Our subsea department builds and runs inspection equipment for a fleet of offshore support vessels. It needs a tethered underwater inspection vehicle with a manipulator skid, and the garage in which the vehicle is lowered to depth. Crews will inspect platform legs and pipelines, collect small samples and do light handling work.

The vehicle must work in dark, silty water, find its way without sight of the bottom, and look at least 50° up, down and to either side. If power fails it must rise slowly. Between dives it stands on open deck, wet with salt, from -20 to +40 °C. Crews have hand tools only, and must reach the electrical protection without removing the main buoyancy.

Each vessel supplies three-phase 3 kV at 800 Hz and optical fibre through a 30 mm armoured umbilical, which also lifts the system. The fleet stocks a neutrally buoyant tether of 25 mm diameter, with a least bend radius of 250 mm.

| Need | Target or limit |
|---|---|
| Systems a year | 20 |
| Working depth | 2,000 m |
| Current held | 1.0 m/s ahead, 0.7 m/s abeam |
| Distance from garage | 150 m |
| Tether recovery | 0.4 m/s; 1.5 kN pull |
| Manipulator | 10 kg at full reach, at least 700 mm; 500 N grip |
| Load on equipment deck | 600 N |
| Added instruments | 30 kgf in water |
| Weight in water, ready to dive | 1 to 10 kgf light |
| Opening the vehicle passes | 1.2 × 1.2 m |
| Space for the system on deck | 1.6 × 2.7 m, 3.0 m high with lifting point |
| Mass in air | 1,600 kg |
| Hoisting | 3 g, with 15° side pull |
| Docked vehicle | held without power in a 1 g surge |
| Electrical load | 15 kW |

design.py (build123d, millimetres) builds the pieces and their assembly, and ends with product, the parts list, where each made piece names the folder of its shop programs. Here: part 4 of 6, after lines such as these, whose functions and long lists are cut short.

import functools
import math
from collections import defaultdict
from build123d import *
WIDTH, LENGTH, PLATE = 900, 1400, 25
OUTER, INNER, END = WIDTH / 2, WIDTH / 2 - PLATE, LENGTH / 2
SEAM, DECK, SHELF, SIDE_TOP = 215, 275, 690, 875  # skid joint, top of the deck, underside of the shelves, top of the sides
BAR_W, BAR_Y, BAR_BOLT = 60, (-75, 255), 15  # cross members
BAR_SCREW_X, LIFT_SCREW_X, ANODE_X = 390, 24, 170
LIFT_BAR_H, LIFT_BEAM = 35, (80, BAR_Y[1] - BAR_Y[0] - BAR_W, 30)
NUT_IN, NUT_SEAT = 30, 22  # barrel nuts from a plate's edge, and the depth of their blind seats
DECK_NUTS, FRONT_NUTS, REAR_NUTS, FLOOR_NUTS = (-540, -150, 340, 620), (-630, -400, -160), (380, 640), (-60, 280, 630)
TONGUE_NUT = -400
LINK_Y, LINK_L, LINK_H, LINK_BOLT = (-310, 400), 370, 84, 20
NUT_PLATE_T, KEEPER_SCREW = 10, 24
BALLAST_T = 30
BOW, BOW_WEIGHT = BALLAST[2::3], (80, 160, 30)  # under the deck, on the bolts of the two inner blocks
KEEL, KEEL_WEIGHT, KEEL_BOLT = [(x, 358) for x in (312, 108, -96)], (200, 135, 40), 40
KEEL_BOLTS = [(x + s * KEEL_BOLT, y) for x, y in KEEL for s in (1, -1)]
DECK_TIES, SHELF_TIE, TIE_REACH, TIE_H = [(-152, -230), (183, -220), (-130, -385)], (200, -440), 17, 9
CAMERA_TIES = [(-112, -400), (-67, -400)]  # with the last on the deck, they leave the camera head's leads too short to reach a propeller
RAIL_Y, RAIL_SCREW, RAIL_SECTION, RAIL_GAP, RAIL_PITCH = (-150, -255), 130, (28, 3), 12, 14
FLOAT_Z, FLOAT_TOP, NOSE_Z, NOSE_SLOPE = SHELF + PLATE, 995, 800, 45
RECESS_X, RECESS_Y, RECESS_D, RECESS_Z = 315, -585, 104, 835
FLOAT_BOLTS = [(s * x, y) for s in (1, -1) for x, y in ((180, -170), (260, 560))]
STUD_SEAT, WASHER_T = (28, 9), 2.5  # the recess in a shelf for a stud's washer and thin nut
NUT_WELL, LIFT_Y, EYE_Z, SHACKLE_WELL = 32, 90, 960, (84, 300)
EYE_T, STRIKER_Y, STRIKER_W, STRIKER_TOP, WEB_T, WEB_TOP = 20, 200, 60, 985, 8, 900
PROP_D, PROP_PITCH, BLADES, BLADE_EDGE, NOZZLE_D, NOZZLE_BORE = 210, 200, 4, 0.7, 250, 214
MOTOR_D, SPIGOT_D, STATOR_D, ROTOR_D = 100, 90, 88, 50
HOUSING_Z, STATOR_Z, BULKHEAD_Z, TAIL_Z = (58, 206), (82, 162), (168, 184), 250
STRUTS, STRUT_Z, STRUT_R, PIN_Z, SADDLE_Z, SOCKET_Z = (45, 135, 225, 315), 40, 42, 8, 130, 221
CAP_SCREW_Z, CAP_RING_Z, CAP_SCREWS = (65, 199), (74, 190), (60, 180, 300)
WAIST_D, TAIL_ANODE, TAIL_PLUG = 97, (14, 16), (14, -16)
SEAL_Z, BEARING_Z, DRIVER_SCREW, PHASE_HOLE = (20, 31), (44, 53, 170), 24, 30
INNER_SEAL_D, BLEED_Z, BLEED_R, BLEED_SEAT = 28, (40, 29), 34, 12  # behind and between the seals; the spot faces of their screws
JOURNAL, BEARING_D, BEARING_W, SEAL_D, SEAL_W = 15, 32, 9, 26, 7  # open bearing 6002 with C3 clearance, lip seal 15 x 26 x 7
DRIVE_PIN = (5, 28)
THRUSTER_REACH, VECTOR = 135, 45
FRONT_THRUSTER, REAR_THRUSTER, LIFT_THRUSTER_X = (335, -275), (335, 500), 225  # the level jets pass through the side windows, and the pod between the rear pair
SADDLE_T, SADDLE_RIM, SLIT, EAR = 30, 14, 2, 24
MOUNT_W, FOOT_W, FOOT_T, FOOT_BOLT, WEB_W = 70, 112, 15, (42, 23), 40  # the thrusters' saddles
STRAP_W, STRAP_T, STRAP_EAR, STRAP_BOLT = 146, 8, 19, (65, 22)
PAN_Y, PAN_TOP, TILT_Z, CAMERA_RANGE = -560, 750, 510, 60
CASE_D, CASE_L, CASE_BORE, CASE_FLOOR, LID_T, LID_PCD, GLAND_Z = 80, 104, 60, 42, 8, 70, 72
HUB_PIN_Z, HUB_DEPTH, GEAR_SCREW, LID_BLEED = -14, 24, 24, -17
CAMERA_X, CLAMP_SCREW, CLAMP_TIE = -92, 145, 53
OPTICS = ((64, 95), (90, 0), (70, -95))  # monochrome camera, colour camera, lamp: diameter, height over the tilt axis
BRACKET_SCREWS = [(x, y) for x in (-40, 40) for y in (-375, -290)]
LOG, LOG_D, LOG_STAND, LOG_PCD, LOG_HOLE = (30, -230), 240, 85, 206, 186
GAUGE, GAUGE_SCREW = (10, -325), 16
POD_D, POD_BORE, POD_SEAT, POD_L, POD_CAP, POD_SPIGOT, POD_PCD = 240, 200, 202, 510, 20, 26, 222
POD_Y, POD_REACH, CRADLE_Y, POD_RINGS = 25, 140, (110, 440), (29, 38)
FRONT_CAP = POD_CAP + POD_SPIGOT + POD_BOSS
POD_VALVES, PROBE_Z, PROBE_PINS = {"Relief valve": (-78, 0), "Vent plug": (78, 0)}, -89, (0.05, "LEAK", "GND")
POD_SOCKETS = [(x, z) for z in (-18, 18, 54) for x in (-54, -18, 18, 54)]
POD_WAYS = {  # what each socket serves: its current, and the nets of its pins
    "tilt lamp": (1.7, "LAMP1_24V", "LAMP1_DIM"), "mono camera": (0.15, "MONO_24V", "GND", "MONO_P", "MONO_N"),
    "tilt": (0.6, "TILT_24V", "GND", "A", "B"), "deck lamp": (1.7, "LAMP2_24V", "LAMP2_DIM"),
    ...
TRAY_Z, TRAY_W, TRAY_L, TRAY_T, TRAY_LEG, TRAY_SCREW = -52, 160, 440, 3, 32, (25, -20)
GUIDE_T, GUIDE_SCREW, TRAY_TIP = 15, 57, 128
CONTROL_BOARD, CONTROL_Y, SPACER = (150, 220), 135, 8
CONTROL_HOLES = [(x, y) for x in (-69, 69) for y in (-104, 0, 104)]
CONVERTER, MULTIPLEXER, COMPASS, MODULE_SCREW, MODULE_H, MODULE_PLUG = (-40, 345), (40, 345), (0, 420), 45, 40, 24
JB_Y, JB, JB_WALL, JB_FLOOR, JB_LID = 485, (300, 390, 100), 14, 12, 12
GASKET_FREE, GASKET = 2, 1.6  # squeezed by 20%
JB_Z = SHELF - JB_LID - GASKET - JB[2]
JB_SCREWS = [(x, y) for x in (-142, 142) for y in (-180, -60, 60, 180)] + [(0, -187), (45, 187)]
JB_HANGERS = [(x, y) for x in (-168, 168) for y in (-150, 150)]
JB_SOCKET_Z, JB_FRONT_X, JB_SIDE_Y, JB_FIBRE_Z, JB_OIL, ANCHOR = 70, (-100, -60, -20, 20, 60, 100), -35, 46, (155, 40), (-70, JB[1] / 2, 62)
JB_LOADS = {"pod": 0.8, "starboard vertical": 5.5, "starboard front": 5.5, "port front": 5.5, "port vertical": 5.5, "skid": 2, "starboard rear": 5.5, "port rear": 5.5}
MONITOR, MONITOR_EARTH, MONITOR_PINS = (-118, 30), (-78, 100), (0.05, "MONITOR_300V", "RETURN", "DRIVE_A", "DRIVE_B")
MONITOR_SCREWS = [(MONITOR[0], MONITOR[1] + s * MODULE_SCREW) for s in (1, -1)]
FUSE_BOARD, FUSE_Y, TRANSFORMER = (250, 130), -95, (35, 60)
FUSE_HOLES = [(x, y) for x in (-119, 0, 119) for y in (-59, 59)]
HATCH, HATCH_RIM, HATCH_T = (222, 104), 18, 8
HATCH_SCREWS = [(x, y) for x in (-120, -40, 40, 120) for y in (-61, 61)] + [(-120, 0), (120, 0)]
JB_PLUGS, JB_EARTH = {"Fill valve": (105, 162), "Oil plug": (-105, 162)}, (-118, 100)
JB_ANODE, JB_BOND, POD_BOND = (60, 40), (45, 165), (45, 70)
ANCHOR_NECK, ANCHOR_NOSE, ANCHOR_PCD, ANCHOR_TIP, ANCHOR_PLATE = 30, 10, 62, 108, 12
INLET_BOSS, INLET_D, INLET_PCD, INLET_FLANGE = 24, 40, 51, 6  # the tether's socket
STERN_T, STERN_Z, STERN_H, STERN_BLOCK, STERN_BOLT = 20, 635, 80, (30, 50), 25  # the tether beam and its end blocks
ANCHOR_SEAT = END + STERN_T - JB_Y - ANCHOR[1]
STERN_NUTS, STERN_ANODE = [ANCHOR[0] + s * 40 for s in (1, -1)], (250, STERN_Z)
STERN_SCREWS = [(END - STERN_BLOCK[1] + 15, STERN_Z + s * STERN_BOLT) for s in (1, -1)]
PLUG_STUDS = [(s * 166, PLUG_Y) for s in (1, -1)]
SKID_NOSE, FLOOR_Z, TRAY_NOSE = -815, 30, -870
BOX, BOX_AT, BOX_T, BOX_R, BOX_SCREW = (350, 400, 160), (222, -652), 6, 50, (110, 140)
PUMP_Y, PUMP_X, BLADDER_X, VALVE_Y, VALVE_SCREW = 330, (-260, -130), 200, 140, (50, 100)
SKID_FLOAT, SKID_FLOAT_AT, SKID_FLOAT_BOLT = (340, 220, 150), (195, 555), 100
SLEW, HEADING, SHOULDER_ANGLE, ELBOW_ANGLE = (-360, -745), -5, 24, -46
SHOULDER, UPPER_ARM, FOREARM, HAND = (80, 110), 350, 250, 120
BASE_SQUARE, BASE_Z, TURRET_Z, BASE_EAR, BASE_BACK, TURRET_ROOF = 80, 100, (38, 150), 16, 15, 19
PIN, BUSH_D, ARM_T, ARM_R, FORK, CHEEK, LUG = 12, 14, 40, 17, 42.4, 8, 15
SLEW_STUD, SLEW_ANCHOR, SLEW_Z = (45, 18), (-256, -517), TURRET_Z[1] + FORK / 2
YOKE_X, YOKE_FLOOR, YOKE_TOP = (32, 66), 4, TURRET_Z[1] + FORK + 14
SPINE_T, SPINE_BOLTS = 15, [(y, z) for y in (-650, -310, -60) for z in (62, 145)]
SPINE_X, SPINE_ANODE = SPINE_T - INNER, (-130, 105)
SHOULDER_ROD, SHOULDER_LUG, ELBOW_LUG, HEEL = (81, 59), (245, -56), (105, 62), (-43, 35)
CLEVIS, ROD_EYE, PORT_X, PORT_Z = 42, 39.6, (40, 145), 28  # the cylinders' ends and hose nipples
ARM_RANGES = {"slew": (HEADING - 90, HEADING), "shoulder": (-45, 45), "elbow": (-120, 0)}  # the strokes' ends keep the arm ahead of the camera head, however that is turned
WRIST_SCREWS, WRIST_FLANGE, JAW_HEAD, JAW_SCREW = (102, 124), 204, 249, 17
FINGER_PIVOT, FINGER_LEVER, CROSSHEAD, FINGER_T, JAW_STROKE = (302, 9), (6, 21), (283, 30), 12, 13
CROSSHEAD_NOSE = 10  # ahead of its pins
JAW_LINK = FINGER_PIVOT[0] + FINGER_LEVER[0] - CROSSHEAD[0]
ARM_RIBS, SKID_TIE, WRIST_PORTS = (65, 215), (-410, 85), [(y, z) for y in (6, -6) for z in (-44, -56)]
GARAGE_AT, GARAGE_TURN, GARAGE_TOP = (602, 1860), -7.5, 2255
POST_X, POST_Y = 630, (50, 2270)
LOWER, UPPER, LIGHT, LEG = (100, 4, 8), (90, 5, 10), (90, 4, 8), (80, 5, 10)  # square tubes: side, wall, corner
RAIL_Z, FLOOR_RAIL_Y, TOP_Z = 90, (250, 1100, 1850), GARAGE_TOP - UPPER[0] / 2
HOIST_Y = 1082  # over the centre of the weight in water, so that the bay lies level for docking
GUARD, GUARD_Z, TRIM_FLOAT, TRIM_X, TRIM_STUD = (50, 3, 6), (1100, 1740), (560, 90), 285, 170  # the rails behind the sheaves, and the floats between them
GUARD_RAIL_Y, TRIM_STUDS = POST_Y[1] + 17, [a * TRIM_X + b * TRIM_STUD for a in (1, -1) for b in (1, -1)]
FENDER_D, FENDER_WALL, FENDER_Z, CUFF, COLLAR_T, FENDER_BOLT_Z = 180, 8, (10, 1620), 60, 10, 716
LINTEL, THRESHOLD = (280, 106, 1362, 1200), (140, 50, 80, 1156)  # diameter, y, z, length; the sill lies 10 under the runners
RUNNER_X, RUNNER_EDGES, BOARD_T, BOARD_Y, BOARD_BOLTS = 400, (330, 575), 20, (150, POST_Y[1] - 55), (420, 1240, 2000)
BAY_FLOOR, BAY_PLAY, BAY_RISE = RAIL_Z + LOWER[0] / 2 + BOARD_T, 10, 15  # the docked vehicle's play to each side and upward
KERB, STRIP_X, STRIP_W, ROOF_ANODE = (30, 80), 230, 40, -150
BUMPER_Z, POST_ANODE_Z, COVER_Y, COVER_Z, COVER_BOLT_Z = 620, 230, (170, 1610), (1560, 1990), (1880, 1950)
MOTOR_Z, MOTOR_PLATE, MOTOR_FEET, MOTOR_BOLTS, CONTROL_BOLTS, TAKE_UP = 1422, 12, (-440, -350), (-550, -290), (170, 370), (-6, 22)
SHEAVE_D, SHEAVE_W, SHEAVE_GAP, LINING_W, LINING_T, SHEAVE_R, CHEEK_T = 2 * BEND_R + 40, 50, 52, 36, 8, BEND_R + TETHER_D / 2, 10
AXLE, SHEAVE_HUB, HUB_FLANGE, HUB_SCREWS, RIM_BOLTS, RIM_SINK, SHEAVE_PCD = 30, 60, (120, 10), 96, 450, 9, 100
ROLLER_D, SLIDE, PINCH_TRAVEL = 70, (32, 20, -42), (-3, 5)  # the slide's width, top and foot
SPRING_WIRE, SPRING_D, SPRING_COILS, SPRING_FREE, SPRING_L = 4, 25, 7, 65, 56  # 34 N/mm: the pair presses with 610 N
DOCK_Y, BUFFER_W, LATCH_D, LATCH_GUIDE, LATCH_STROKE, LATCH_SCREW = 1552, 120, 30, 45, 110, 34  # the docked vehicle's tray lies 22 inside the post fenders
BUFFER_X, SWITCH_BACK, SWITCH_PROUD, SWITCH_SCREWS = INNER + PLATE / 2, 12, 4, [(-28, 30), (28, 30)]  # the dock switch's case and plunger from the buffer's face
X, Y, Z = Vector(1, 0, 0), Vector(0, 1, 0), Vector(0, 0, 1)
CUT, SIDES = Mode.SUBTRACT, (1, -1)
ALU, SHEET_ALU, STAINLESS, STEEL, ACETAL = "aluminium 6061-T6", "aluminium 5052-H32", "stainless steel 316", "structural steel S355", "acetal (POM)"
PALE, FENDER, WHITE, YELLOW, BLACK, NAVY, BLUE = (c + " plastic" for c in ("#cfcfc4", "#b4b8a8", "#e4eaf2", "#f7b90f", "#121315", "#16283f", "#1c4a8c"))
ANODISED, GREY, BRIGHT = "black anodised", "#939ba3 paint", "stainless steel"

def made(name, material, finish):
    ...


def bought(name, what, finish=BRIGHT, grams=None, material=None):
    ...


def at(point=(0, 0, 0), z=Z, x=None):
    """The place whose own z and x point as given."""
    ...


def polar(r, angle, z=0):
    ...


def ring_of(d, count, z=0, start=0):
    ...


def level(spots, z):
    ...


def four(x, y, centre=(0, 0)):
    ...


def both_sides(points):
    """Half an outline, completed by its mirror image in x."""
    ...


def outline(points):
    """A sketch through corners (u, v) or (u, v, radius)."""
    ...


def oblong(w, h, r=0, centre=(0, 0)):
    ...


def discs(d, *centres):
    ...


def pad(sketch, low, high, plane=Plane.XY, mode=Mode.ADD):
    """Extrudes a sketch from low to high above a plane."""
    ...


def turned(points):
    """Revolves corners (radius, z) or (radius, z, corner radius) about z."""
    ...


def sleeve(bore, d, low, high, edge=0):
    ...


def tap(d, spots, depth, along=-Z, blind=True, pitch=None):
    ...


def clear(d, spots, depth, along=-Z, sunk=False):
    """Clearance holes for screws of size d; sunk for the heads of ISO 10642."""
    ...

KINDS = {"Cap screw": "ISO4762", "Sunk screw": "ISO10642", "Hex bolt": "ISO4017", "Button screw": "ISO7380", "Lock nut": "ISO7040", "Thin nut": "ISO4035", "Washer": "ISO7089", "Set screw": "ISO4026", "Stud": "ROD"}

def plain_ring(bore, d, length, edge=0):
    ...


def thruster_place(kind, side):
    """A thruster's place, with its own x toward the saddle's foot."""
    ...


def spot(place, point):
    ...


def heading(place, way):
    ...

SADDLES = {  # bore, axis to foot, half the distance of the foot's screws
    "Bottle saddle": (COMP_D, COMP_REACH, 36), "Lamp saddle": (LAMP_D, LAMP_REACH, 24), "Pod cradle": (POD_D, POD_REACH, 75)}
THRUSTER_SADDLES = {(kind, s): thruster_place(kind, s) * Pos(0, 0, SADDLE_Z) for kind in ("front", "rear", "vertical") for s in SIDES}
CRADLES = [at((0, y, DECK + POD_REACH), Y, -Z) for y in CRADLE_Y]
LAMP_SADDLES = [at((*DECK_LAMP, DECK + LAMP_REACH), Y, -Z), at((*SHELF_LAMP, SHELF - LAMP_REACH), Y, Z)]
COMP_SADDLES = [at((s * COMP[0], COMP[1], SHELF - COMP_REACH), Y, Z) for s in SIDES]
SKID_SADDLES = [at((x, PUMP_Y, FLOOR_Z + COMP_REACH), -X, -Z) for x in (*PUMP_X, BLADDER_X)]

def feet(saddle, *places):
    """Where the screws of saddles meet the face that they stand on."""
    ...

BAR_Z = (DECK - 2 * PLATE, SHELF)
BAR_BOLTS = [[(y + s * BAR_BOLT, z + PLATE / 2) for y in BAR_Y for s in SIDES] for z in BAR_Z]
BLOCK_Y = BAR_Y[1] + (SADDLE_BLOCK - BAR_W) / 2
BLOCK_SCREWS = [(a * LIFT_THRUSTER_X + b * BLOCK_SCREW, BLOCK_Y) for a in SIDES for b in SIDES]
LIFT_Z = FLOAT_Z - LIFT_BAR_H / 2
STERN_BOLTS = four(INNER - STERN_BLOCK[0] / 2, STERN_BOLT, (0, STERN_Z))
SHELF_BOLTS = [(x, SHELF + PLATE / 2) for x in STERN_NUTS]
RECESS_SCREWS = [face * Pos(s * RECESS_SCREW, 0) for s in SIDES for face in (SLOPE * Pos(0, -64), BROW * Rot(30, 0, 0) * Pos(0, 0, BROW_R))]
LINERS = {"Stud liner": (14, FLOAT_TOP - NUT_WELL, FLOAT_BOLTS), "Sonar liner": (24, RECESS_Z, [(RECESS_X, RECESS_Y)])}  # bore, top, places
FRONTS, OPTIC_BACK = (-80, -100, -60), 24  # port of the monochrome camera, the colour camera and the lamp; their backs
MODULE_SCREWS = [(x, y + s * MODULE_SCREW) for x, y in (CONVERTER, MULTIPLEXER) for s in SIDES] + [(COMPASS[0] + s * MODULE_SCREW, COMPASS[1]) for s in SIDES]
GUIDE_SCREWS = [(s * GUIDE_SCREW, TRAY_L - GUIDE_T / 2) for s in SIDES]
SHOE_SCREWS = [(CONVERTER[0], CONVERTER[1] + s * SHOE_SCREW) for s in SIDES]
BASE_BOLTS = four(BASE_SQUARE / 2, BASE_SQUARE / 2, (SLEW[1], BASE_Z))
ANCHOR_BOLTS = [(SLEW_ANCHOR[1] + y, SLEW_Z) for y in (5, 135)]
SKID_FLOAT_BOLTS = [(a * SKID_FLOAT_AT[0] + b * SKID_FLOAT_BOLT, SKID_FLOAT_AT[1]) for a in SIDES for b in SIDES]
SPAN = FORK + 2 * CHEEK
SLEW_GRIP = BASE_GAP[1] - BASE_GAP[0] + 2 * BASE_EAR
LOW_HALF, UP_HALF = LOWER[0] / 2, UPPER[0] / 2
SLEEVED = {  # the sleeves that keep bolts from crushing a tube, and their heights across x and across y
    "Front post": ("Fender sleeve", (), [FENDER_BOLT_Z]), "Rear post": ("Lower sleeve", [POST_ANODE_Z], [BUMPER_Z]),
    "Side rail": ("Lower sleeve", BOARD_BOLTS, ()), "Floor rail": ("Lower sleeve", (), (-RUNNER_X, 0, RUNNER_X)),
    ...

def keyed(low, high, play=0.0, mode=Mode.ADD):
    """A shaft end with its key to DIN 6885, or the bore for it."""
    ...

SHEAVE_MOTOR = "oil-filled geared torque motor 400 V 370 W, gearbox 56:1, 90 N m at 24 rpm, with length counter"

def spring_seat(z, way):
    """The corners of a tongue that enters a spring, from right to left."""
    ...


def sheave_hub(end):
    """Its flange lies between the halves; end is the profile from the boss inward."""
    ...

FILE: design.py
@made("Sheave spindle", STAINLESS, BRIGHT)
def make_sheave_spindle():
    r, tip = AXLE / 2 - 0.02, SHEAVE_GAP / 2 + CHEEK_T + 1
    with BuildPart() as p:
        sheave_hub([(r, SHEAVE_W / 2), (r, tip - 1), (r - 1, tip), (0, tip)])
    return p.part


@made("Pinch roller", ACETAL, BLACK)
def make_pinch_roller():
    with BuildPart() as p:
        sleeve(AXLE, ROLLER_D, -SHEAVE_W / 2, SHEAVE_W / 2, 2)
    return p.part


@made("Roller slide", STAINLESS, BRIGHT)
def make_roller_slide():
    width, top, foot = SLIDE
    with BuildPart() as p:
        pad(outline([*both_sides([(width / 2, foot), (width / 2, top, 2)]), *spring_seat(foot, -1)[::-1]]), 0, CHEEK_T)
        clear(10, [(0, 0, CHEEK_T)], CHEEK_T)
    return p.part


@made("Pinch spring", "stainless steel 304", BRIGHT)
def make_pinch_spring():
    return plain_ring(SPRING_D - 2 * SPRING_WIRE, SPRING_D, SPRING_L)


@made("Sheave axle", STAINLESS, BRIGHT)
def make_sheave_axle():  # the pinch roller turns on one, and two part the cheeks
    with BuildPart() as p:
        sleeve(0, AXLE - 0.2, -SHEAVE_GAP / 2, SHEAVE_GAP / 2, 0.8)
        for s in SIDES:
            tap(10, [(0, 0, s * SHEAVE_GAP / 2)], 18, Z * -s)
    return p.part


@bought("Sheave motor", SHEAVE_MOTOR, ANODISED, 7000)
def make_sheave_motor():
    with BuildPart() as p:
        turned([(20.05, 0), (62, 0), (62, 10), (41, 10), (41, 230, 8), (9, 230), (9, 240), (0, 240), (0, 50), (20.05, 50)])
        clear(8, ring_of(SHEAVE_PCD, 4, 10, 45), 10)
    return p.part


@bought("Sheave motor shaft", SHEAVE_MOTOR, BRIGHT, 900)
def make_sheave_motor_shaft():  # a bush in each cheek takes the tether's pull off the motor
    with BuildPart() as p:
        pad(discs(40), -CHEEK_T - 1, 49.9)
        keyed(-CHEEK_T - 1 - SHEAVE_W, -CHEEK_T - 1)
        pad(discs(AXLE - 0.04), -2 * CHEEK_T - SHEAVE_GAP, 0)
    return p.part


GARAGE_SOCKETS = {"drum motor": ((-120, 112), Y), "sheave motor": ((0, 112), Y), "dock switch": ((120, 112), Y), "slip ring": ((120, -112), -Y), "latch": ((-172, -40), -X), "umbilical": ((172, -70), X)}


@bought("Garage box", "oil-filled winch control box: 3 kV inlet, 400 V and 24 V supplies, two torque-limiting motor drives, brake and latch outputs, dock switch input", "#2a3340 paint", 24000)
def make_garage_box():
    with BuildPart() as p:
        pad(oblong(320, 200, 15), 0, 150)
        pad(oblong(336, 216, 20), 150, 165)
        for point, out in GARAGE_SOCKETS.values():
            pad(discs(18), -12, 0, Plane((*point, 60), z_dir=out))
        tap(12, [(x - sum(CONTROL_BOLTS) / 2, 0, 0) for x in CONTROL_BOLTS], 24, Z)
    return p.part


# ================================================================ assembly
PLACES, BODIES, FASTENERS = defaultdict(list), {"frame": []}, {}
JOINS, JOINTS, LOOPS, COUPLES, DRIVES, STOPS = [], [], [], [], [], []


class Bench:
    """A sub-assembly: it places copies in its own frame and keeps the order in which they go in."""

    def __init__(self, name, place=Location(), body="frame"):
        self.name, self.place, self.body, self.steps = name, place, body, []

    def within(self, place=Location(), body=None):
        """The same bench, seen from another frame or for another body."""
        view = Bench(self.name, self.place * place, body or self.body)
        view.steps = self.steps
        return view

    def point(self, point):
        return [round(v, 4) for v in spot(self.place, point)]

    def way(self, way):
        return [round(v, 6) for v in heading(self.place, way).normalized()]

    def copy(self, name, place=Location(), body=None):
        PLACES[name].append(self.place * place)
        BODIES.setdefault(body or self.body, []).append(label := f"{name}-{len(PLACES[name])}")
        return label

    def step(self, copies, way, travel):
        """way is the direction that they come from, or a list of moves from their place outward."""
        how = {"path": [list(heading(self.place, move)) for move in way]} if isinstance(way, list) else {"from": self.way(way), "travel": travel}
        self.steps.append({"put": list(copies), **(how if self.steps else {})})
        return copies

    def put(self, name, place=Location(), way=Z, travel=150, body=None, **joins):
        """One copy; a word such as weld=[copies] joins it to those."""
        label = self.step([self.copy(name, place, body)], way, travel)[0]
        JOINS.extend([label, other, kind] for kind, others in joins.items() for other in others)
        return label

    def each(self, name, places, way=Z, travel=150):
        return self.step([self.copy(name, place) for place in places], way, travel)

    def pair(self, fixed, moving, place, body, way=Z, travel=150, moved=None):
        """The two parts of one bought unit."""
        return self.step([self.copy(fixed, place), self.copy(moving, moved or place, body)], way, travel)

    def lay(self, name, place, how):
        self.steps.append({"put": [label := self.copy(name, place)], "in_place": how})
        return label

    def screws(self, kind, d, length, spots, out, path=None):
        name = f"{kind} M{d}" + f"x{length}" * bool(length)
        FASTENERS[name] = {"bought": KINDS[kind] + name.removeprefix(kind), "finish": BRIGHT, "material": STAINLESS}
        return self.each(name, [at(q, out) for q in spots], path or out, length + 20 if length or d < 12 else 45)

    def bolts(self, kind, d, length, spots, out, grip):
        """Screws with lock nuts behind."""
        self.screws(kind, d, length, spots, out)
        self.screws("Lock nut", d, 0, [Vector(q) - out * grip for q in spots], -out)

    def take(self, other, way=Z, travel=400):
        self.steps.append({"group": other.name, "steps": other.steps})
        self.step(["@" + other.name], way, travel)

    def joint(self, name, moves, point=(0, 0, 0), axis=Z, kind="hinge", **more):
        JOINTS.append({"name": name, "type": kind, "on": self.body, "moves": moves, "at": self.point(point), "axis": self.way(axis), **more})


def drive(joint, by, rated, peak, speed, **more):
    DRIVES.append({"joint": joint, "by": by, "rated": rated, "peak": peak, "speed": speed, **more})


def bearing(bench, z, shaft, body, way):
    outer, inner = bench.pair("Bearing outer ring", "Bearing inner ring", Pos(0, 0, z), body, way)
    JOINS.append([inner, shaft, "press"])
    return outer


def clamp_on(bench, name, place, held, way=Z, bore=None):
    """Slides a slit collar onto what it holds and pinches it."""
    view = bench.within(place)
    label = view.put(name, way=way, travel=500, clamp=[held])
    view.screws("Cap screw", 6, 45, [(-(bore or SADDLES[name][0]) / 2 - 23, EAR, 0)], Y)
    return label


def screw_down(bench, name, places, out):
    bench.screws("Sunk screw", 8, 45, [q + out * PLATE for q in feet(name, *places)], out)


def anodes(bench, spots, out, name="Anode", screw=(8, 35), height=20):
    bench.each(name, [at(q, out) for q in spots], out, 40)
    bench.screws("Cap screw", *screw, [Vector(q) + out * height for q in spots], out)


def button_anode(bench, point):
    anodes(bench, [point], Z, "Button anode", (5, 16), 10)


def side_screws(bench, length, spots, sides=SIDES):
    for s in sides:
        bench.screws("Sunk screw", 10, length, [(s * OUTER, y, z) for y, z in spots], X * s)


def barrel_nuts(bench, ys, z, sides=SIDES):
    bench.each("Barrel nut", [Pos(s * (INNER - NUT_IN), y, z) for s in sides for y in ys], travel=40)


def stern_nuts(bench, xs, z):
    bench.each("Barrel nut", [at((x, END - NUT_IN, z), Z, Y) for x in xs], travel=40)


def fitting(bench, name, point, out, travel=40):
    """Puts a unit on a face, and gives the view from it."""
    view = bench.within(at(point, out))
    view.unit = view.put(name, travel=travel)
    return view


def tie_mount(bench, place, screw=16):
    view = bench.within(place)
    view.unit = view.put("Tie mount", travel=20)
    view.screws("Cap screw", 5, screw, [(0, 0, 4)], Z)
    return view


def flat_on(x):
    """The place of a piece drawn flat in the y and z of its assembly."""
    return at((x, 0, 0), X, Y)


# ---------------------------------------------------------------- thrusters
def thruster(kind, side):
    """Turned in its saddle so that the socket faces free water."""
    name = f"{'port' if side > 0 else 'starboard'} {kind}"
    clock = Rot(0, 0, side * {"front": -90, "rear": 25, "vertical": 90}[kind])
    b, rotor = Bench(name + " thruster", thruster_place(kind, side) * clock), name + " propeller"
    b.housing = b.put("Thruster housing")
    b.stator = b.put("Thruster stator", Pos(0, 0, STATOR_Z[0]), -Z, glue=[b.housing])
    spindle = Bench(name + " rotor", b.place)
    shaft = spindle.put("Thruster shaft", body=rotor)
    magnets = spindle.put("Thruster rotor", Pos(0, 0, STATOR_Z[0]), body=rotor, glue=[shaft])
    spindle.put("Sensor magnet", Pos(0, 0, BEARING_Z[2] + 9), body=rotor, glue=[shaft])
    rings = [bearing(spindle, BEARING_Z[k], shaft, rotor, way) for k, way in ((1, -Z), (0, -Z), (2, Z))]
    b.take(spindle, -Z, 200)
    nose = Bench(name + " seal cap", b.place)
    cap = nose.put("Seal cap")
    nose.put("Lip seal", Pos(0, 0, SEAL_Z[0]), press=[cap])
    nose.put("Inner lip seal", Pos(0, 0, SEAL_Z[1]), press=[cap])
    nose.put("Thruster ring", Pos(0, 0, CAP_RING_Z[0]))
    for s, z in zip(SIDES, BLEED_Z):
        fitting(nose, "Bleed screw", (s * BLEED_R, 0, z), X * s)
    b.take(nose, -Z, 150)
    JOINS.extend([ring, cap, "glue"] for ring in rings[:2])  # removable retaining compound: they slide in by hand, and then cannot creep
    b.driver = b.put("Thruster driver", Pos(0, 0, BULKHEAD_Z[1]))
    b.screws("Cap screw", 3, 20, [(s * DRIVER_SCREW, 0, BULKHEAD_Z[1] + 14) for s in SIDES], Z)
    tail = Bench(name + " tail cap", b.place)
    tail.put("Tail cap")
    tail.put("Thruster ring", Pos(0, 0, CAP_RING_Z[1]), -Z)
    b.socket = fitting(tail, "Power socket", (2 - MOTOR_D / 2, 0, SOCKET_Z), -X)
    fitting(tail, "Thruster bellows", (MOTOR_D / 2 - 2, 0, SOCKET_Z), X)
    fitting(tail, "Fill valve", (*TAIL_PLUG, TAIL_Z), Z)
    button_anode(tail, (*TAIL_ANODE, TAIL_Z))
    b.take(tail, Z, 80)
    for angle in CAP_SCREWS:
        b.screws("Sunk screw", 4, 10, [polar(MOTOR_D / 2, angle, z) for z in CAP_SCREW_Z], polar(1, angle))
    turning = b.within(body=rotor)
    turning.put("Drive pin", at((-DRIVE_PIN[1] / 2, 0, PIN_Z), X), X, press=[shaft])
    turning.put("Propeller", way=-Z)
    turning.put("Small washer", Pos(0, 0, -22), -Z, 40)
    turning.screws("Cap screw", 5, 12, [(0, 0, -22)], -Z)  # with thread lock; it clamps the washer on the shaft, steel on steel
    struts = [b.within(at(polar(STRUT_R, angle, STRUT_Z), polar(1, angle))) for angle in STRUTS]
    for strut in struts:
        strut.screws("Set screw", 5, 20, [(0, 0, 10)], Z)
        strut.put("Nozzle rod", travel=100)
    b.put("Nozzle", way=-Z)
    for strut in struts:
        strut.screws("Sunk screw", 5, 30, [(0, 0, NOZZLE_D / 2 - STRUT_R)], Z)
    b.joint(rotor, rotor)
    drive(rotor, [b.stator, magnets], 9.5, 13.5, 9000)
    return b


THRUSTERS = {key: thruster(*key) for key in THRUSTER_SADDLES}


def bolt_saddle(bench, kind, side):
    """Through its plate, or onto the lift bar."""
    view, sole = bench.within(THRUSTER_SADDLES[kind, side]), THRUSTER_REACH - FOOT_T
    view.put("Thruster saddle", way=-X, travel=60)
    if kind != "vertical":
        view.screws("Sunk screw", 8, 55, [(THRUSTER_REACH + PLATE, *q) for q in four(*FOOT_BOLT)], X)
    for face in SIDES:
        pair, path = [(s * FOOT_BOLT[0], face * FOOT_BOLT[1]) for s in SIDES], [X * -38, Z * (30 * face), X * -120]
        view.each("Large washer", [at((sole, *q), -X) for q in pair], path)
        view.screws(*(("Hex bolt", 8, 35) if kind == "vertical" else ("Lock nut", 8, 0)), [(sole - 2, *q) for q in pair], -X, path)


def strap_thruster(bench, kind, side, way, reach):
    """way is the thruster's, and reach the last move of its bolts on their way out."""
    view, b = bench.within(THRUSTER_SADDLES[kind, side]), THRUSTERS[kind, side]
    away = heading(view.place.inverse(), reach)
    bench.take(b, way)
    view.put("Thruster strap", Rot(0, 0, 180), -X, 60, clamp=[b.housing])
    view.screws("Cap screw", 6, 50, [(-STRAP_EAR, *q) for q in four(*STRAP_BOLT)], -X, [X * -95, away])
    for ear in SIDES:
        view.screws("Lock nut", 6, 0, [(STRAP_EAR, ear * STRAP_BOLT[0], s * STRAP_BOLT[1]) for s in SIDES], X, [X * 14, Y * (20 * ear), X * -120, away])


# ---------------------------------------------------------------- camera unit
def camera_drive(name, place, on, pin_turn):
    b = Bench(name + " drive", place, on)
    b.case = b.put("Drive case")
    b.put("Lip seal", Pos(0, 0, 3), press=[b.case])
    spindle = Bench(name + " spindle", place, on)
    b.shaft = spindle.put("Drive shaft", Rot(0, 0, pin_turn), body=name)
    for z in (11 + BEARING_W, 11):
        bearing(spindle, z, b.shaft, name, -Z)
    b.take(spindle, Z, 160)
    b.motor, output = b.pair("Gearmotor", "Gearmotor output", Location(), name, moved=Rot(0, 0, pin_turn))
    b.screws("Cap screw", 4, 12, [(0, s * GEAR_SCREW, CASE_FLOOR + 4) for s in SIDES], Z)
    b.gland = fitting(b, "Cable gland", (1.5 - CASE_D / 2, 0, GLAND_Z), -X)
    fitting(b, "Drive bellows", (0, CASE_D / 2 - 1.5, GLAND_Z), Y)
    fitting(b, "Fill valve", (0, 1.5 - CASE_D / 2, GLAND_Z), -Y)
    lid = Bench(name + " lid", place * Pos(0, 0, CASE_L), on)
    lid.put("Drive lid")
    lid.put("Case ring", Pos(0, 0, -5), -Z)
    button_anode(lid, (0, 0, LID_T))
    fitting(lid, "Bleed screw", (LID_BLEED, 0, LID_T), Z)
    b.take(lid, Z, 50)
    b.joint(name, name, range=[-CAMERA_RANGE, CAMERA_RANGE])
    drive(name, [b.motor, output], 10, 15, 20)
    return b


def optic_in(bench, name, place, front, way):
    labels = bench.step([bench.copy(name, place), bench.copy(name + " port", place * Pos(0, 0, front))], way, 150)
    view = bench.within(place)
    view.unit = labels[0]
    return view


PAN_FACE = PAN_TOP - LID_T - CASE_L
pan = camera_drive("pan", at((0, PAN_Y, PAN_FACE), Z, -Y), "frame", 90)
tilt = camera_drive("tilt", at((-SADDLE_T / 2, PAN_Y, TILT_Z), X, -Z), "pan", 90)
tilt.screws("Cap screw", 4, 16, ring_of(LID_PCD, 4, CASE_L + LID_T, 45), Z)
neck = clamp_on(tilt, "Pan neck", Pos(0, 0, SADDLE_T / 2) * Rot(0, 0, 180), tilt.case, -Z, CASE_D)
head = tilt.within(tilt.place.inverse() * Pos(CAMERA_X, PAN_Y, TILT_Z), "tilt")
carrier = head.put("Camera carrier", at(z=-Y, x=X), -X)
head.put("Drive pin", at((-CAMERA_X - SADDLE_T / 2 + HUB_PIN_Z, -DRIVE_PIN[1] / 2, 0), Y), Y, press=[tilt.shaft])
CAMERAS = [optic_in(head, name, at((0, 0, z), Y), front, -X) for name, (_, z), front in zip(("Mono camera", "Colour camera", "Lamp"), OPTICS, FRONTS)]
head.put("Camera strap", at(z=Y, x=-X), -X, clamp=[c.unit for c in CAMERAS])
head.screws("Cap screw", 5, 60, [(-48, 0, s * CLAMP_TIE) for s in SIDES], -X)
head.screws("Cap screw", 6, 40, [(-20, 0, s * CLAMP_SCREW) for s in SIDES], -X)
unit = pan.within(pan.place.inverse())
unit.put("Camera bracket", Pos(0, 0, PAN_TOP))
pan.screws("Cap screw", 4, 25, ring_of(LID_PCD, 4, CASE_L + LID_T + 8, 45), Z)
unit.take(tilt, -Z, 100)
unit.put("Drive pin", at((-DRIVE_PIN[1] / 2, PAN_Y, PAN_FACE + HUB_PIN_Z), X), X, body="pan", press=[pan.shaft])


def lamp(name, place):
    b = Bench(name)
    view = optic_in(b, "Lamp", place, FRONTS[2], Z)
    clamp_on(b, "Lamp saddle", place, view.unit)
    return view


LAMPS = [lamp(name, place) for name, place in zip(("deck lamp", "shelf lamp"), LAMP_SADDLES)]


# ---------------------------------------------------------------- pod and junction box
def board_on(bench, name, holes, screw):
    bench.each("Board spacer", [Pos(*q) for q in holes])
    bench.put(name, Pos(0, 0, SPACER))
    bench.screws("Cap screw", 3, screw, level(holes, SPACER + 1.6), Z)


POD_END = POD_L + 2 * POD_CAP
pod = Bench("pod", Pos(0, POD_Y, DECK + POD_REACH))
tube = pod.put("Pod tube", at((0, POD_CAP, 0), Y, -X))
chassis, rear_cap = Bench("pod chassis", pod.place), Bench("pod rear cap", pod.place * at((0, POD_END, 0), -Y, X))
front_cap = chassis.within(at(z=Y, x=-X))
for bench, name in ((front_cap, "Pod front cap"), (rear_cap, "Pod rear cap")):
    bench.put(name)
    for z in POD_RINGS:
        bench.put("Pod ring", Pos(0, 0, z))
POD_PORTS = {name: fitting(chassis, {"fibre": "Fibre socket", "feed": "Power socket"}.get(name, "Signal socket"), (x, 0, z), -Y) for name, (x, z) in zip(POD_WAYS, POD_SOCKETS)}
for name, point in POD_VALVES.items():
    fitting(rear_cap, name, point, -Z)
probe = fitting(front_cap, "Leak probe", (0, PROBE_Z, FRONT_CAP), Z)
probe.screws("Cap screw", 3, 8, [(0, 0, 3)], Z)
tray = chassis.within(Pos(0, FRONT_CAP, TRAY_Z))
tray.put("Pod tray", way=Y)
tray.screws("Cap screw", 6, 16, [(s * TRAY_SCREW[0], TRAY_T, TRAY_SCREW[1]) for s in SIDES], Y)
tray.put("Heat shoe", at((0, CONVERTER[1], -TRAY_Z), -Y, X), -Z)
tray.put("Tray guide", at((0, TRAY_L - GUIDE_T / 2, -TRAY_Z), -Y, X), Y)
tray.screws("Sunk screw", 4, 16, level(SHOE_SCREWS + GUIDE_SCREWS, 0), Z)
board_on(tray.within(Pos(0, CONTROL_Y)), "Control board", CONTROL_HOLES, 16)
converter, multiplexer = fitting(tray, "Converter", CONVERTER, Z), fitting(tray, "Multiplexer", MULTIPLEXER, Z)
compass = fitting(tray.within(Pos(*COMPASS) * Rot(0, 0, 90)), "Compass", (0, 0), Z)
tray.screws("Cap screw", 3, 8, level(MODULE_SCREWS, 3), Z)
pod.take(chassis, -Y, 520)
pod.take(rear_cap, Y, 80)
for place in (at(z=Y, x=-X), at((0, POD_END, 0), -Y, X)):
    pod.within(place).screws("Hex bolt", 6, 45, ring_of(POD_PCD, 6), -Z)
for place, way in zip(CRADLES, (-Z, Z)):
    clamp_on(pod, "Pod cradle", pod.place.inverse() * place, tube, way)
anodes(pod, [(0, POD_END, s * 50) for s in SIDES], Y)
POD_EARTH = pod.screws("Cap screw", 5, 6, [(POD_BOND[0], POD_END + 1, POD_BOND[1])], Y)[0]

junction = Bench("junction box", Pos(0, JB_Y, JB_Z))
junction.put("Junction box")
transformer = fitting(junction, "Transformer", (*TRANSFORMER, JB_FLOOR), Z, 120)
junction.screws("Cap screw", 5, 10, level(four(70, 70, TRANSFORMER), JB_FLOOR + 4), Z)
board_on(junction.within(Pos(0, FUSE_Y, JB_FLOOR)), "Fuse board", FUSE_HOLES, 16)
JB_WAYS = [(Vector(x, -JB[1] / 2, JB_SOCKET_Z), -Y) for x in JB_FRONT_X] + [(Vector(s * JB[0] / 2, JB_SIDE_Y, JB_SOCKET_Z), X * s) for s in (-1, 1)]
JB_PORTS = {name: fitting(junction, "Power socket", *way) for name, way in zip(JB_LOADS, JB_WAYS)}
JB_FIBRE = fitting(junction, "Fibre socket", (0, -JB[1] / 2, JB_FIBRE_Z), -Y)
JB_NIPPLES = [fitting(junction, "Oil nipple", (s * JB[0] / 2, *JB_OIL), X * s) for s in SIDES]
for s in SIDES:
    flank = fitting(junction, "Anode", (s * JB[0] / 2, *JB_ANODE), X * s)
    flank.put("Small washer", Pos(0, 0, 20), travel=20)
    flank.screws("Cap screw", 5, 30, [(0, 0, 22)], Z)
BOX_BOND = junction.screws("Cap screw", 5, 6, [(*JB_BOND, -1)], -Z)[0]
for name, point in JB_PLUGS.items():
    fitting(junction, name, point, -Z)
monitor = fitting(junction, "Earth monitor", (*MONITOR, JB_FLOOR), Z, 120)
junction.screws("Cap screw", 3, 8, level(MONITOR_SCREWS, JB_FLOOR + 3), Z)
BOX_EARTH, MONITOR_STUD = junction.screws("Cap screw", 5, 6, level((JB_EARTH, MONITOR_EARTH), JB_FLOOR + 1), Z)
inlet = fitting(junction, "Tether socket", ANCHOR, Y)
inlet.screws("Cap screw", 5, 14, ring_of(INLET_PCD, 4, INLET_FLANGE, 45), Z)
junction.put("Junction gasket", Pos(0, 0, JB[2]))
junction.put("Junction lid", Pos(0, 0, JB[2] + GASKET))
junction.screws("Sunk screw", 6, 25, level(JB_SCREWS, JB[2] + GASKET + JB_LID), Z)
hatch = junction.within(Pos(0, FUSE_Y, JB[2] + GASKET + JB_LID))
hatch.put("Hatch gasket")
hatch.put("Fuse hatch", Pos(0, 0, GASKET))
hatch.screws("Cap screw", 5, 16, level(HATCH_SCREWS, GASKET + HATCH_T), Z)
fitting(hatch, "Bleed screw", (0, 0, GASKET + HATCH_T), Z)

# ---------------------------------------------------------------- vehicle
vehicle = Bench("vehicle")
vehicle.put("Deck", Pos(0, 0, DECK - PLATE))
vehicle.each("Cross member", [Pos(0, y, BAR_Z[0]) for y in BAR_Y], -Z)
vehicle.screws("Sunk screw", 8, 45, [(s * BAR_SCREW_X, y, DECK) for s in SIDES for y in BAR_Y], Z)
barrel_nuts(vehicle, DECK_NUTS, DECK - PLATE)
DECK_MOUNTS = [tie_mount(vehicle, Pos(x, y, DECK)) for x, y in DECK_TIES]
vehicle.each("Ballast", [Pos(x, y, DECK) for x, y in BOW])
vehicle.each("Bow weight", [Pos(q) for q in level(BOW, DECK - PLATE - BOW_WEIGHT[2])], -Z)
vehicle.bolts("Hex bolt", 10, 100, level(BOW, DECK + BALLAST_T), Z, BALLAST_T + PLATE + BOW_WEIGHT[2])
vehicle.each("Keel weight", [Pos(q) for q in level(KEEL, DECK - PLATE - KEEL_WEIGHT[2])], -Z)
vehicle.bolts("Hex bolt", 10, 80, level(KEEL_BOLTS, DECK - PLATE - KEEL_WEIGHT[2]), -Z, KEEL_WEIGHT[2] + PLATE)
vehicle.take(pod)
screw_down(vehicle, "Pod cradle", CRADLES, -Z)
vehicle.put("Log stand", Pos(*LOG, DECK))
vehicle.put("Doppler log", Pos(*LOG, DECK + LOG_STAND), travel=300)
vehicle.screws("Cap screw", 6, 120, [Vector(LOG) + q for q in ring_of(LOG_PCD, 3, DECK - PLATE, 30)], -Z)
vehicle.take(LAMPS[0])
screw_down(vehicle, "Lamp saddle", LAMP_SADDLES[:1], -Z)
for s in SIDES:
    bolt_saddle(vehicle, "rear", s)
    strap_thruster(vehicle, "rear", s, Z, Z * 300)
vehicle.put("Side plate", flat_on(INNER), X)
vehicle.put("Side plate", flat_on(-OUTER), -X)
side_screws(vehicle, 45, BAR_BOLTS[0])
side_screws(vehicle, 70, [(y, DECK - PLATE / 2) for y in DECK_NUTS])

lift = Bench("lift frame")
beam = lift.put("Lift beam", Pos(0, LIFT_Y, LIFT_Z))
eye = lift.put("Lift eye", at((0, LIFT_Y + EYE_T / 2, 0), -Y, X), weld=[beam])
web = lift.put("Striker web", flat_on(0), weld=[beam, eye])
lift.put("Latch striker", at((0, STRIKER_Y + EYE_T, 0), -Y, X), weld=[beam, web])
for y, aft in zip(BAR_Y, (-1, 1)):
    lift.put("Lift bar", at((0, y, SHELF), Z, X * aft), Y * aft)
    lift.screws("Sunk screw", 12, 80, [(s * LIFT_SCREW_X, y + aft * BAR_W / 2, LIFT_Z) for s in SIDES], Y * aft)
lift.each("Saddle block", [Pos(s * LIFT_THRUSTER_X, BLOCK_Y, FLOAT_Z - MOUNT_W) for s in SIDES], -Z)
lift.screws("Cap screw", 8, 50, level(BLOCK_SCREWS, FLOAT_Z - MOUNT_W), -Z)
for s in SIDES:
    bolt_saddle(lift, "vertical", s)
    strap_thruster(lift, "vertical", s, [Y * -20, Z * 400], Z * -400)
for bench, z in ((vehicle, BAR_Z[0]), (lift, FLOAT_Z - LIFT_BAR_H)):
    anodes(bench, [(s * ANODE_X, BAR_Y[0], z) for s in SIDES], -Z)
vehicle.take(lift)
side_screws(vehicle, 45, BAR_BOLTS[1])


def float_nuts(bench, studs, z, out):
    bench.each("Wide washer", [at(q, out) for q in level(studs, z)], out, 50)
    bench.screws("Lock nut", 12, 0, level(studs, z + 4 * out.Z), out)


def float_studs(bench, studs):
    """Each is set with thread lock in a thin nut sunk in the shelf's top, against which the nut below clamps it."""
    seat = FLOAT_Z - STUD_SEAT[1]
    bench.screws("Washer", 12, 0, level(studs, seat), Z)
    bench.screws("Thin nut", 12, 0, level(studs, seat + WASHER_T), Z)
    bench.screws("Stud", 12, 330, level(studs, FLOAT_TOP - 9), Z)


def shelf(name, studs):
    """A shelf with the studs that will hold the float."""
    b = Bench(name.lower())
    b.put(name, Pos(0, 0, SHELF))
    float_studs(b, studs)
    float_nuts(b, studs, SHELF, -Z)
    return b


front = shelf("Front shelf", FLOAT_BOLTS[::2])
SHELF_MOUNT = tie_mount(front, at((*SHELF_TIE, SHELF), -Z, polar(1, 225)))
CAMERA_MOUNTS = [tie_mount(front, at((*q, SHELF), -Z, X)) for q in CAMERA_TIES]
rail_screws = [(s * RAIL_SCREW, y) for s in SIDES for y in RAIL_Y]
front.each("Rail spacer", [Pos(q) for q in level(rail_screws, SHELF - RAIL_GAP)], -Z)
CABLE_RAILS = front.each("Cable rail", [at((0, y, SHELF - RAIL_GAP), -Z) for y in RAIL_Y], -Z)
front.screws("Cap screw", 5, 30, level(rail_screws, SHELF - RAIL_GAP - RAIL_SECTION[1]), -Z)
front.put("Depth gauge", Pos(*GAUGE, SHELF), -Z)
front.screws("Sunk screw", 6, 35, [(GAUGE[0], GAUGE[1] + s * GAUGE_SCREW, FLOAT_Z) for s in SIDES], Z)
for s in SIDES:
    bolt_saddle(front, "front", s)
front.take(LAMPS[1], -Z)
screw_down(front, "Lamp saddle", LAMP_SADDLES[1:], Z)
front.put("Bracket block", Pos(0, 0, FLOAT_Z))
front.take(pan, -Y, 500)
front.bolts("Sunk screw", 8, 80, level(BRACKET_SCREWS, PAN_TOP + 8), Z, PAN_TOP + 8 - SHELF)

rear = shelf("Rear shelf", FLOAT_BOLTS[1::2])
rear.take(junction, -Z)
rear.screws("Sunk screw", 8, 35, [(x, JB_Y + y, FLOAT_Z) for x, y in JB_HANGERS], Z)
float_studs(rear, PLUG_STUDS)
rear.screws("Lock nut", 12, 0, level(PLUG_STUDS, SHELF - JB_LID), -Z)


def bottle(bench, group, name, places, out):
    b = Bench(group)
    label = b.put(name, places[-1])
    for place, way in zip(places[::-1], (-Z, Z)):
        clamp_on(b, "Bottle saddle", place, label, way)
    bench.take(b, -out)
    screw_down(bench, "Bottle saddle", places, out)
    return label


COMPENSATORS = [bottle(rear, f"compensator {k}", "Compensator", [place], Z) for k, place in enumerate(COMP_SADDLES, 1)]

for bench, nuts, aft in ((front, FRONT_NUTS, -1), (rear, REAR_NUTS, 1)):
    vehicle.take(bench, [Y * (60 * aft), Z * 600])
    barrel_nuts(vehicle, nuts, SHELF)
    side_screws(vehicle, 70, [(y, SHELF + PLATE / 2) for y in nuts])
stern_nuts(vehicle, STERN_NUTS, SHELF)
stern = Bench("tether beam")
stern.put("Tether beam", at((0, END + STERN_T, 0), -Y, X))
stern.each("Beam block", [Pos(s * (INNER - STERN_BLOCK[0] / 2), END, STERN_Z) for s in SIDES], -Y)
stern.screws("Hex bolt", 10, 40, [(x, END + STERN_T, z) for x, z in STERN_BOLTS], Y)
anodes(stern, [(STERN_ANODE[0], END, STERN_ANODE[1])], -Y)
vehicle.take(stern, Y, 100)
side_screws(vehicle, 45, STERN_SCREWS)
vehicle.screws("Hex bolt", 10, 65, [(x, END + STERN_T, z) for x, z in SHELF_BOLTS], Y)
anchor = fitting(vehicle.within(junction.place), "Tether anchor", ANCHOR, Y, 80)
anchor.screws("Cap screw", 8, 30, ring_of(ANCHOR_PCD, 4, ANCHOR_SEAT + 10, 45), Z)
for s in SIDES:
    strap_thruster(vehicle, "front", s, [Z * -55, X * (400 * s)], Y * -500)
WIRED_AFTER = vehicle.steps[-1]["put"][-1]

buoy = Bench("float")
buoy.put("Float skin")
liners = [label for name, (_, _, spots) in LINERS.items() for label in buoy.each(name, [Pos(q) for q in level(spots, FLOAT_Z)], Z, 300)]
sonar_guard = buoy.put("Sonar guard", travel=60)
foam = buoy.lay("Float core", Location(), "poured")
JOINS.extend([label, foam, "glue"] for label in (*liners, sonar_guard))
for place in RECESS_SCREWS:
    buoy.within(place).put("Float insert", travel=30, glue=[foam])
    buoy.within(place).screws("Button screw", 6, 12, [(0, 0, 0)], Z)
vehicle.take(buoy)
vehicle.put("Float plug", Pos(0, 0, FLOAT_Z), travel=320)
float_nuts(vehicle, FLOAT_BOLTS + PLUG_STUDS, FLOAT_TOP - NUT_WELL, Z)
vehicle.put("Sonar", Pos(RECESS_X, RECESS_Y, RECESS_Z), travel=350)
vehicle.screws("Lock nut", 20, 0, [(RECESS_X, RECESS_Y, SHELF)], -Z)


# ---------------------------------------------------------------- arm
SWINGS = {joint: [angle - drawn for angle in ends] for (joint, ends), drawn in zip(ARM_RANGES.items(), (HEADING, SHOULDER_ANGLE, ELBOW_ANGLE))}


def pivot(bench, name, centre, grip, out=Z):
    """A shoulder pin through a fork, with its nut."""
    bench.put(name, at(Vector(centre) + out * (grip / 2), out), out, grip + 30)
    bench.screws("Lock nut", 10, 0, [Vector(centre) - out * (grip / 2)], -out)


def bushes(bench, centre, length, link):
    for s in SIDES:
        bench.put("Arm bush", at(Vector(centre) + Z * (s * length / 2), Z * s), Z * s, 30, press=[link])

def ram(joint, name, base, lug, fork, eye, way):
    """A cylinder from a lug of one link to a pin of another; gives a view along its barrel."""
    line = spot(base.place.inverse() * fork.place, eye) - Vector(lug)
    view = base.within(at(lug, Z, line.normalized()), joint + " barrel")
    b = Bench(joint + " cylinder", view.place, view.body)
    view.parts = b.pair(name + " barrel", name + " rod", Location(), joint + " rod", moved=Pos(line.length, 0, 0))
    bushes(b.within(body=joint + " rod"), (line.length, 0, 0), ROD_EYE, view.parts[1])
    view.take(b, way, 150)
    pivot(view, "Clevis pin", (0, 0, 0), CLEVIS)
    base.joint(joint + " clevis", joint + " barrel", lug)
    view.joint(joint + " ram", joint + " rod", (100, 0, 0), X, "slide")
    LOOPS.append({"between": [joint + " rod", fork.body], "at": fork.point(eye), "axis": base.way(Z)})
    STOPS.extend({"joint": joint, "at": angle, "between": view.parts[::-1]} for angle in SWINGS[joint])
    return view


arm = Bench("arm", Pos(*SLEW))
turret = arm.within(Rot(0, 0, HEADING), "turret")
side_view = turret.within(at(z=-Y, x=X))
bushes(turret, (0, 0, sum(TURRET_Z) / 2), TURRET_Z[1] - TURRET_Z[0], turret.put("Arm turret"))
arm.put("Arm base", way=-X)
pivot(arm, "Slew pin", (0, 0, sum(TURRET_Z) / 2), SLEW_GRIP)
link = Bench("upper arm", side_view.place * Pos(*SHOULDER) * Rot(0, 0, SHOULDER_ANGLE), "upper arm")
link.put("Upper arm")
for x in (0, UPPER_ARM):
    bushes(link, (x, 0, 0), ARM_T, "Upper arm-1")
ARM_MOUNTS = [tie_mount(link, at((x, -10, -ARM_T / 2), -Z, Y)) for x in ARM_RIBS]
upper = arm.within(arm.place.inverse() * link.place, "upper arm")
turret.take(link, X, 150)
pivot(side_view, "Arm pin", SHOULDER, SPAN)

wrist = Bench("forearm", link.place * Pos(UPPER_ARM, 0) * Rot(0, 0, ELBOW_ANGLE), "forearm")
hand, piston = wrist.within(body="hand"), wrist.within(body="jaw piston")
VANE_PARTS = wrist.pair("Wrist actuator", "Wrist output", Location(), "hand")
for s in SIDES:
    wrist.put("Forearm plate", Pos(0, 0, s * (FORK + CHEEK) / 2 - CHEEK / 2), Z * s)
    wrist.screws("Cap screw", 8, 25, [(x, 0, s * SPAN / 2) for x in WRIST_SCREWS], Z * s)
JAW_PARTS = hand.pair("Jaw cylinder", "Jaw rod", Location(), "jaw piston", X)
hand.put("Jaw head", way=X)
hand.screws("Cap screw", 5, 65, [(JAW_HEAD + 8, y, z) for y, z in four(JAW_SCREW, JAW_SCREW)], X)
piston.put("Crosshead", Pos(CROSSHEAD[0], 0), X)
piston.screws("Sunk screw", 5, 30, [(CROSSHEAD[0] + CROSSHEAD_NOSE, 0, 0)], X)
for name, turn in (("upper", 0), ("lower", 180)):
    half = hand.within(Rot(turn, 0, 0))
    finger, tie = half.within(Pos(*FINGER_PIVOT), name + " finger"), half.within(Pos(*CROSSHEAD), name + " jaw link")
    finger.put("Finger", way=X)
    half.put("Finger pin", Pos(*FINGER_PIVOT, -12), press=["Jaw head-1"])
    plate = tie.put("Jaw link", Pos(0, 0, -FINGER_T / 2 - 4.2), Y)
    pins = [tie.put("Link pin", Pos(x, 0, -10), press=[plate]) for x in (0, JAW_LINK)]
    tie.put("Jaw link", Pos(0, 0, FINGER_T / 2 + 0.2), press=pins)
    half.joint(finger.body, finger.body, FINGER_PIVOT)
    tie.within(body="jaw piston").joint(tie.body, tie.body)
    LOOPS.append({"between": [tie.body, finger.body], "at": finger.point(FINGER_LEVER), "axis": finger.way(Z)})
forearm = arm.within(arm.place.inverse() * wrist.place, "forearm")
forearm.take(wrist, X, 150)
pivot(forearm, "Arm pin", (0, 0, 0), SPAN)
shoulder_ram = ram("shoulder", "Shoulder", upper, SHOULDER_LUG, side_view, SHOULDER_ROD, Y)
pivot(side_view, "Arm pin", SHOULDER_ROD, SPAN)
elbow_ram = ram("elbow", "Cylinder", upper, ELBOW_LUG, forearm, HEEL, Y)
pivot(forearm, "Arm pin", HEEL, SPAN)
arm.joint("slew", "turret", (0, 0, BASE_Z), range=SWINGS["slew"])
side_view.joint("shoulder", "upper arm", SHOULDER, range=SWINGS["shoulder"])
upper.joint("elbow", "forearm", (UPPER_ARM, 0), range=SWINGS["elbow"])
forearm.joint("jaw roll", "hand", (WRIST_FLANGE - 30, 0), X, range=[-90, 90])
hand.joint("jaw", "jaw piston", (JAW_HEAD, 0), -X, "slide", range=[0, JAW_STROKE])

# ---------------------------------------------------------------- skid
skid = Bench("skid")
skid.put("Skid floor", Pos(0, 0, FLOOR_Z - PLATE))
barrel_nuts(skid, FLOOR_NUTS, FLOOR_Z - PLATE)
barrel_nuts(skid, [TONGUE_NUT], FLOOR_Z - PLATE, [1])
skid.put("Valve pack", Pos(0, VALVE_Y, FLOOR_Z))
skid.screws("Sunk screw", 8, 45, level(four(*VALVE_SCREW, (0, VALVE_Y)), FLOOR_Z - PLATE), -Z)
bottle(skid, "power pack", "Power pack", SKID_SADDLES[:2], -Z)
BLADDER = bottle(skid, "oil bladder", "Compensator", SKID_SADDLES[2:], -Z)
skid.each("Skid float", [Pos(s * SKID_FLOAT_AT[0], SKID_FLOAT_AT[1], FLOOR_Z) for s in SIDES])
skid.each("Wide washer", [Pos(q) for q in level(SKID_FLOAT_BOLTS, FLOOR_Z + SKID_FLOAT[2])])
skid.screws("Hex bolt", 12, 180, level(SKID_FLOAT_BOLTS, FLOOR_Z + SKID_FLOAT[2] + 4), Z)
box = Bench("sample box", Pos(*BOX_AT, FLOOR_Z))
box.put("Box bottom")
box.put("Box wall", weld=["Box bottom-1"])
box.put("Box rim", Pos(0, 0, BOX[2] - BOX_T), weld=["Box wall-1"])
skid.take(box)
skid.bolts("Sunk screw", 8, 45, level(four(*BOX_SCREW, BOX_AT), FLOOR_Z - PLATE), -Z, PLATE + BOX_T)
skid.put("Port skid side", flat_on(INNER), X)
skid.put("Starboard skid side", flat_on(-OUTER), -X)
side_screws(skid, 70, [(y, FLOOR_Z - PLATE / 2) for y in FLOOR_NUTS])
side_screws(skid, 70, [(TONGUE_NUT, FLOOR_Z - PLATE / 2)], [1])
spine = Bench("arm spine")
spine.put("Arm spine", flat_on(-INNER))
spine.put("Slew anchor", Pos(*SLEW_ANCHOR, SLEW_Z))
SKID_MOUNT = tie_mount(spine, at((SPINE_X, *SKID_TIE), X, Z))
anodes(spine, [(SPINE_X, *SPINE_ANODE)], X, screw=(8, 30))
spine.take(arm)
spine.screws("Sunk screw", 8, 30, [(-INNER, y, z) for y, z in BASE_BOLTS + ANCHOR_BOLTS], -X)
slew_ram = ram("slew", "Slew", spine, (*SLEW_ANCHOR, SLEW_Z), turret, (*SLEW_STUD, SLEW_Z), [polar(45, 100), Z * 300])
yoke = spine.within(turret.place * Pos(*SLEW_STUD, YOKE_TOP - 7), "turret")
yoke.put("Drive pin", at((-12, 0, 0), X), X, 40, press=[yoke.put("Yoke pin")])
skid.take(spine)
side_screws(skid, 40, SPINE_BOLTS, [-1])

drive("slew", slew_ram.parts, 100, 185, 20, brake=True)
drive("shoulder", shoulder_ram.parts, 150, 195, 20, brake=True)
drive("elbow", elbow_ram.parts, 80, 165, 20, brake=True)
drive("jaw roll", VANE_PARTS, 8, 8, 45)
drive("jaw", JAW_PARTS, 3300, 3900, 6.5)

for s in SIDES:
    skid.each("Nut plate", [at((s * INNER, y, SEAM), X * -s, Y * -s) for y in LINK_Y], X * -s, 30)
    skid.screws("Sunk screw", 6, 25, [(s * (INNER - NUT_PLATE_T), y + k * KEEPER_SCREW, SEAM - LINK_BOLT) for y in LINK_Y for k in SIDES], X * -s)
skid.take(vehicle)
for s in SIDES:
    skid.each("Link plate", [at((s * OUTER, y, SEAM), X * s, Y) for y in LINK_Y], X * s)
    skid.screws("Hex bolt", 12, 40, [(s * (OUTER + 4), y, SEAM + k * LINK_BOLT) for y in LINK_Y for k in SIDES], X * s)


# ---------------------------------------------------------------- garage
def sleeved(bench, name, place, way=Z, **joins):
    """A frame tube, with a sleeve welded through it for each bolt."""
    label, (kind, *rows) = bench.put(name, place, way, **joins), SLEEVED[name]
    half = UP_HALF if kind == "Upper sleeve" else LOW_HALF
    for out, heights in zip((X, Y), rows):
        for z in heights:
            bench.within(place).put(kind, at(Z * z - out * half, out), out, 2 * half + 10, weld=[label])
    return label


GARAGE = Pos(*GARAGE_AT) * Rot(0, 0, GARAGE_TURN)
garage = Bench("garage", GARAGE)
rails = [sleeved(garage, "Side rail", at((POST_X, 0, RAIL_Z), Y, X))]
floor_rails = [sleeved(garage, "Floor rail", at((0, y, RAIL_Z), X, Y), weld=rails) for y in FLOOR_RAIL_Y]
rails.append(sleeved(garage, "Side rail", at((-POST_X, 0, RAIL_Z), Y, X), weld=floor_rails))
rear_posts = []
for s, rail in zip(SIDES, rails):
    sleeved(garage, "Front post", Pos(s * POST_X, POST_Y[0]), -Y, weld=[rail])
    rear_posts.append(sleeved(garage, "Rear post", Pos(s * POST_X, POST_Y[1]), Y, weld=[rail]))
for z in GUARD_Z:
    garage.put("Guard rail", at((0, GUARD_RAIL_Y, z), X, Y), Y, weld=rear_posts)
for s in SIDES:
    runner = garage.put("Runner", at((s * RUNNER_X, 0, BAY_FLOOR + (s - 1) * BOARD_T / 2), Z * -s, Y))
    garage.put("Bay kerb", at((0, 0, BAY_FLOOR + KERB[1] / 2), Z * s, X * s), weld=[runner])
for s in SIDES:
    foot = fitting(garage, "Anode", (s * (POST_X - LOW_HALF), POST_Y[1], POST_ANODE_Z), X * -s)
    foot.put("Large washer", at(Z * -LOWER[0], -Z), -Z, 30)
    foot.bolts("Cap screw", 8, 140, [(0, 0, 20)], Z, LOWER[0] + 22)
garage.each("Frame anode", [at((0, y, RAIL_Z - LOW_HALF), -Z) for y in FLOOR_RAIL_Y], -Z, 40)
garage.bolts("Hex bolt", 12, 150, [(0, y, RAIL_Z - LOW_HALF - 25) for y in FLOOR_RAIL_Y], -Z, LOWER[0] + 25)
garage.bolts("Sunk screw", 12, 140, [(s * RUNNER_X, y, BAY_FLOOR) for s in SIDES for y in FLOOR_RAIL_Y], Z, LOWER[0] + BOARD_T)

mouth = Bench("entrance fenders", GARAGE)
pipes = [mouth.put("Post fender", Pos(POST_X, POST_Y[0]))]
across = [mouth.put(name, Pos(0, y, z), -X, weld=pipes) for name, (_, y, z, _) in (("Lintel fender", LINTEL), ("Sill fender", THRESHOLD))]
pipes.append(mouth.put("Post fender", Pos(-POST_X, POST_Y[0]), -X, weld=across))
for s, pipe in zip(SIDES, pipes):
    post = mouth.within(Pos(s * POST_X, POST_Y[0]))
    collar = post.put("Fender collar", Pos(0, 0, FENDER_Z[1]), weld=[pipe])
    cuff = post.put("Fender cuff", Pos(0, 0, FENDER_Z[1] + COLLAR_T), weld=[collar])
    post.put("Fender collar", Pos(0, 0, FENDER_Z[1] + COLLAR_T + CUFF), weld=[cuff])
garage.take(mouth, Z, 1900)
for s, pipe in zip(SIDES, pipes):
    garage.put("Fender collar", Pos(s * POST_X, POST_Y[0]), -Z, weld=[pipe])
garage.bolts("Hex bolt", 12, 160, [(s * POST_X, POST_Y[0] - LOW_HALF, FENDER_BOLT_Z) for s in SIDES], -Y, LOW_HALF + FENDER_D / 2)
dock = Bench("bumper", GARAGE)
bumper = dock.put("Rear bumper", at((0, POST_Y[1] - LOW_HALF, BUMPER_Z), -Y, X))
for s in SIDES:
    dock.put("Dock buffer", Pos(s * BUFFER_X, 0, BUMPER_Z - 20), -Y, weld=[bumper])
switch = dock.within(Pos(BUFFER_X, DOCK_Y + SWITCH_BACK, BUMPER_Z + 20))
switch.unit, plunger = switch.pair("Dock switch", "Dock plunger", Location(), "dock plunger")
switch.screws("Cap screw", 6, 25, level(SWITCH_SCREWS, 6), Z)
switch.joint("dock switch", "dock plunger", (0, 0, 18), Y, "slide", range=[0, 2 * SWITCH_PROUD], holds_by="load")
STOPS += [{"joint": "dock switch", "at": travel, "between": [plunger, switch.unit]} for travel in (0, 2 * SWITCH_PROUD)]
garage.take(dock, -Y)
garage.bolts("Sunk screw", 12, 160, [(s * POST_X, POST_Y[1] - LOW_HALF - 40, BUMPER_Z) for s in SIDES], -Y, LOWER[0] + 40)
trim_studs = [(x, GUARD_RAIL_Y) for x in TRIM_STUDS]
garage.each("Trim float", [Pos(s * TRIM_X, GUARD_RAIL_Y, GUARD_Z[0] + GUARD[0] / 2) for s in SIDES], Y)
garage.each("Wide washer", [at(q, -Z) for q in level(trim_studs, GUARD_Z[1] - GUARD[0] / 2)], Y)
garage.screws("Stud", 12, 740, level(trim_studs, (sum(GUARD_Z) + 740) / 2), Z)
for z, out in zip(GUARD_Z, (-Z, Z)):
    float_nuts(garage, trim_studs, z + out.Z * GUARD[0] / 2, out)


def side_boards(bench, name, side, z, screw, bolts):
    for s in SIDES:
        bench.put(name, Pos(0, 0, z) * flat_on(s * (POST_X + (side + BOARD_T) / 2) - BOARD_T / 2), X * s)
        bench.bolts("Sunk screw", 12, screw, [(s * (POST_X + side / 2 + BOARD_T), y, z) for y in bolts], X * s, side + BOARD_T)


side_boards(garage, "Kick board", LOWER[0], RAIL_Z, 140, BOARD_BOLTS)

top = Bench("winch frame", GARAGE)
lift_rail = top.put("Lift rail", at((0, HOIST_Y, TOP_Z), X, Y))
top_sides = [top.put("Top side rail", at((s * POST_X, 0, TOP_Z), Y, X), weld=[lift_rail]) for s in SIDES]
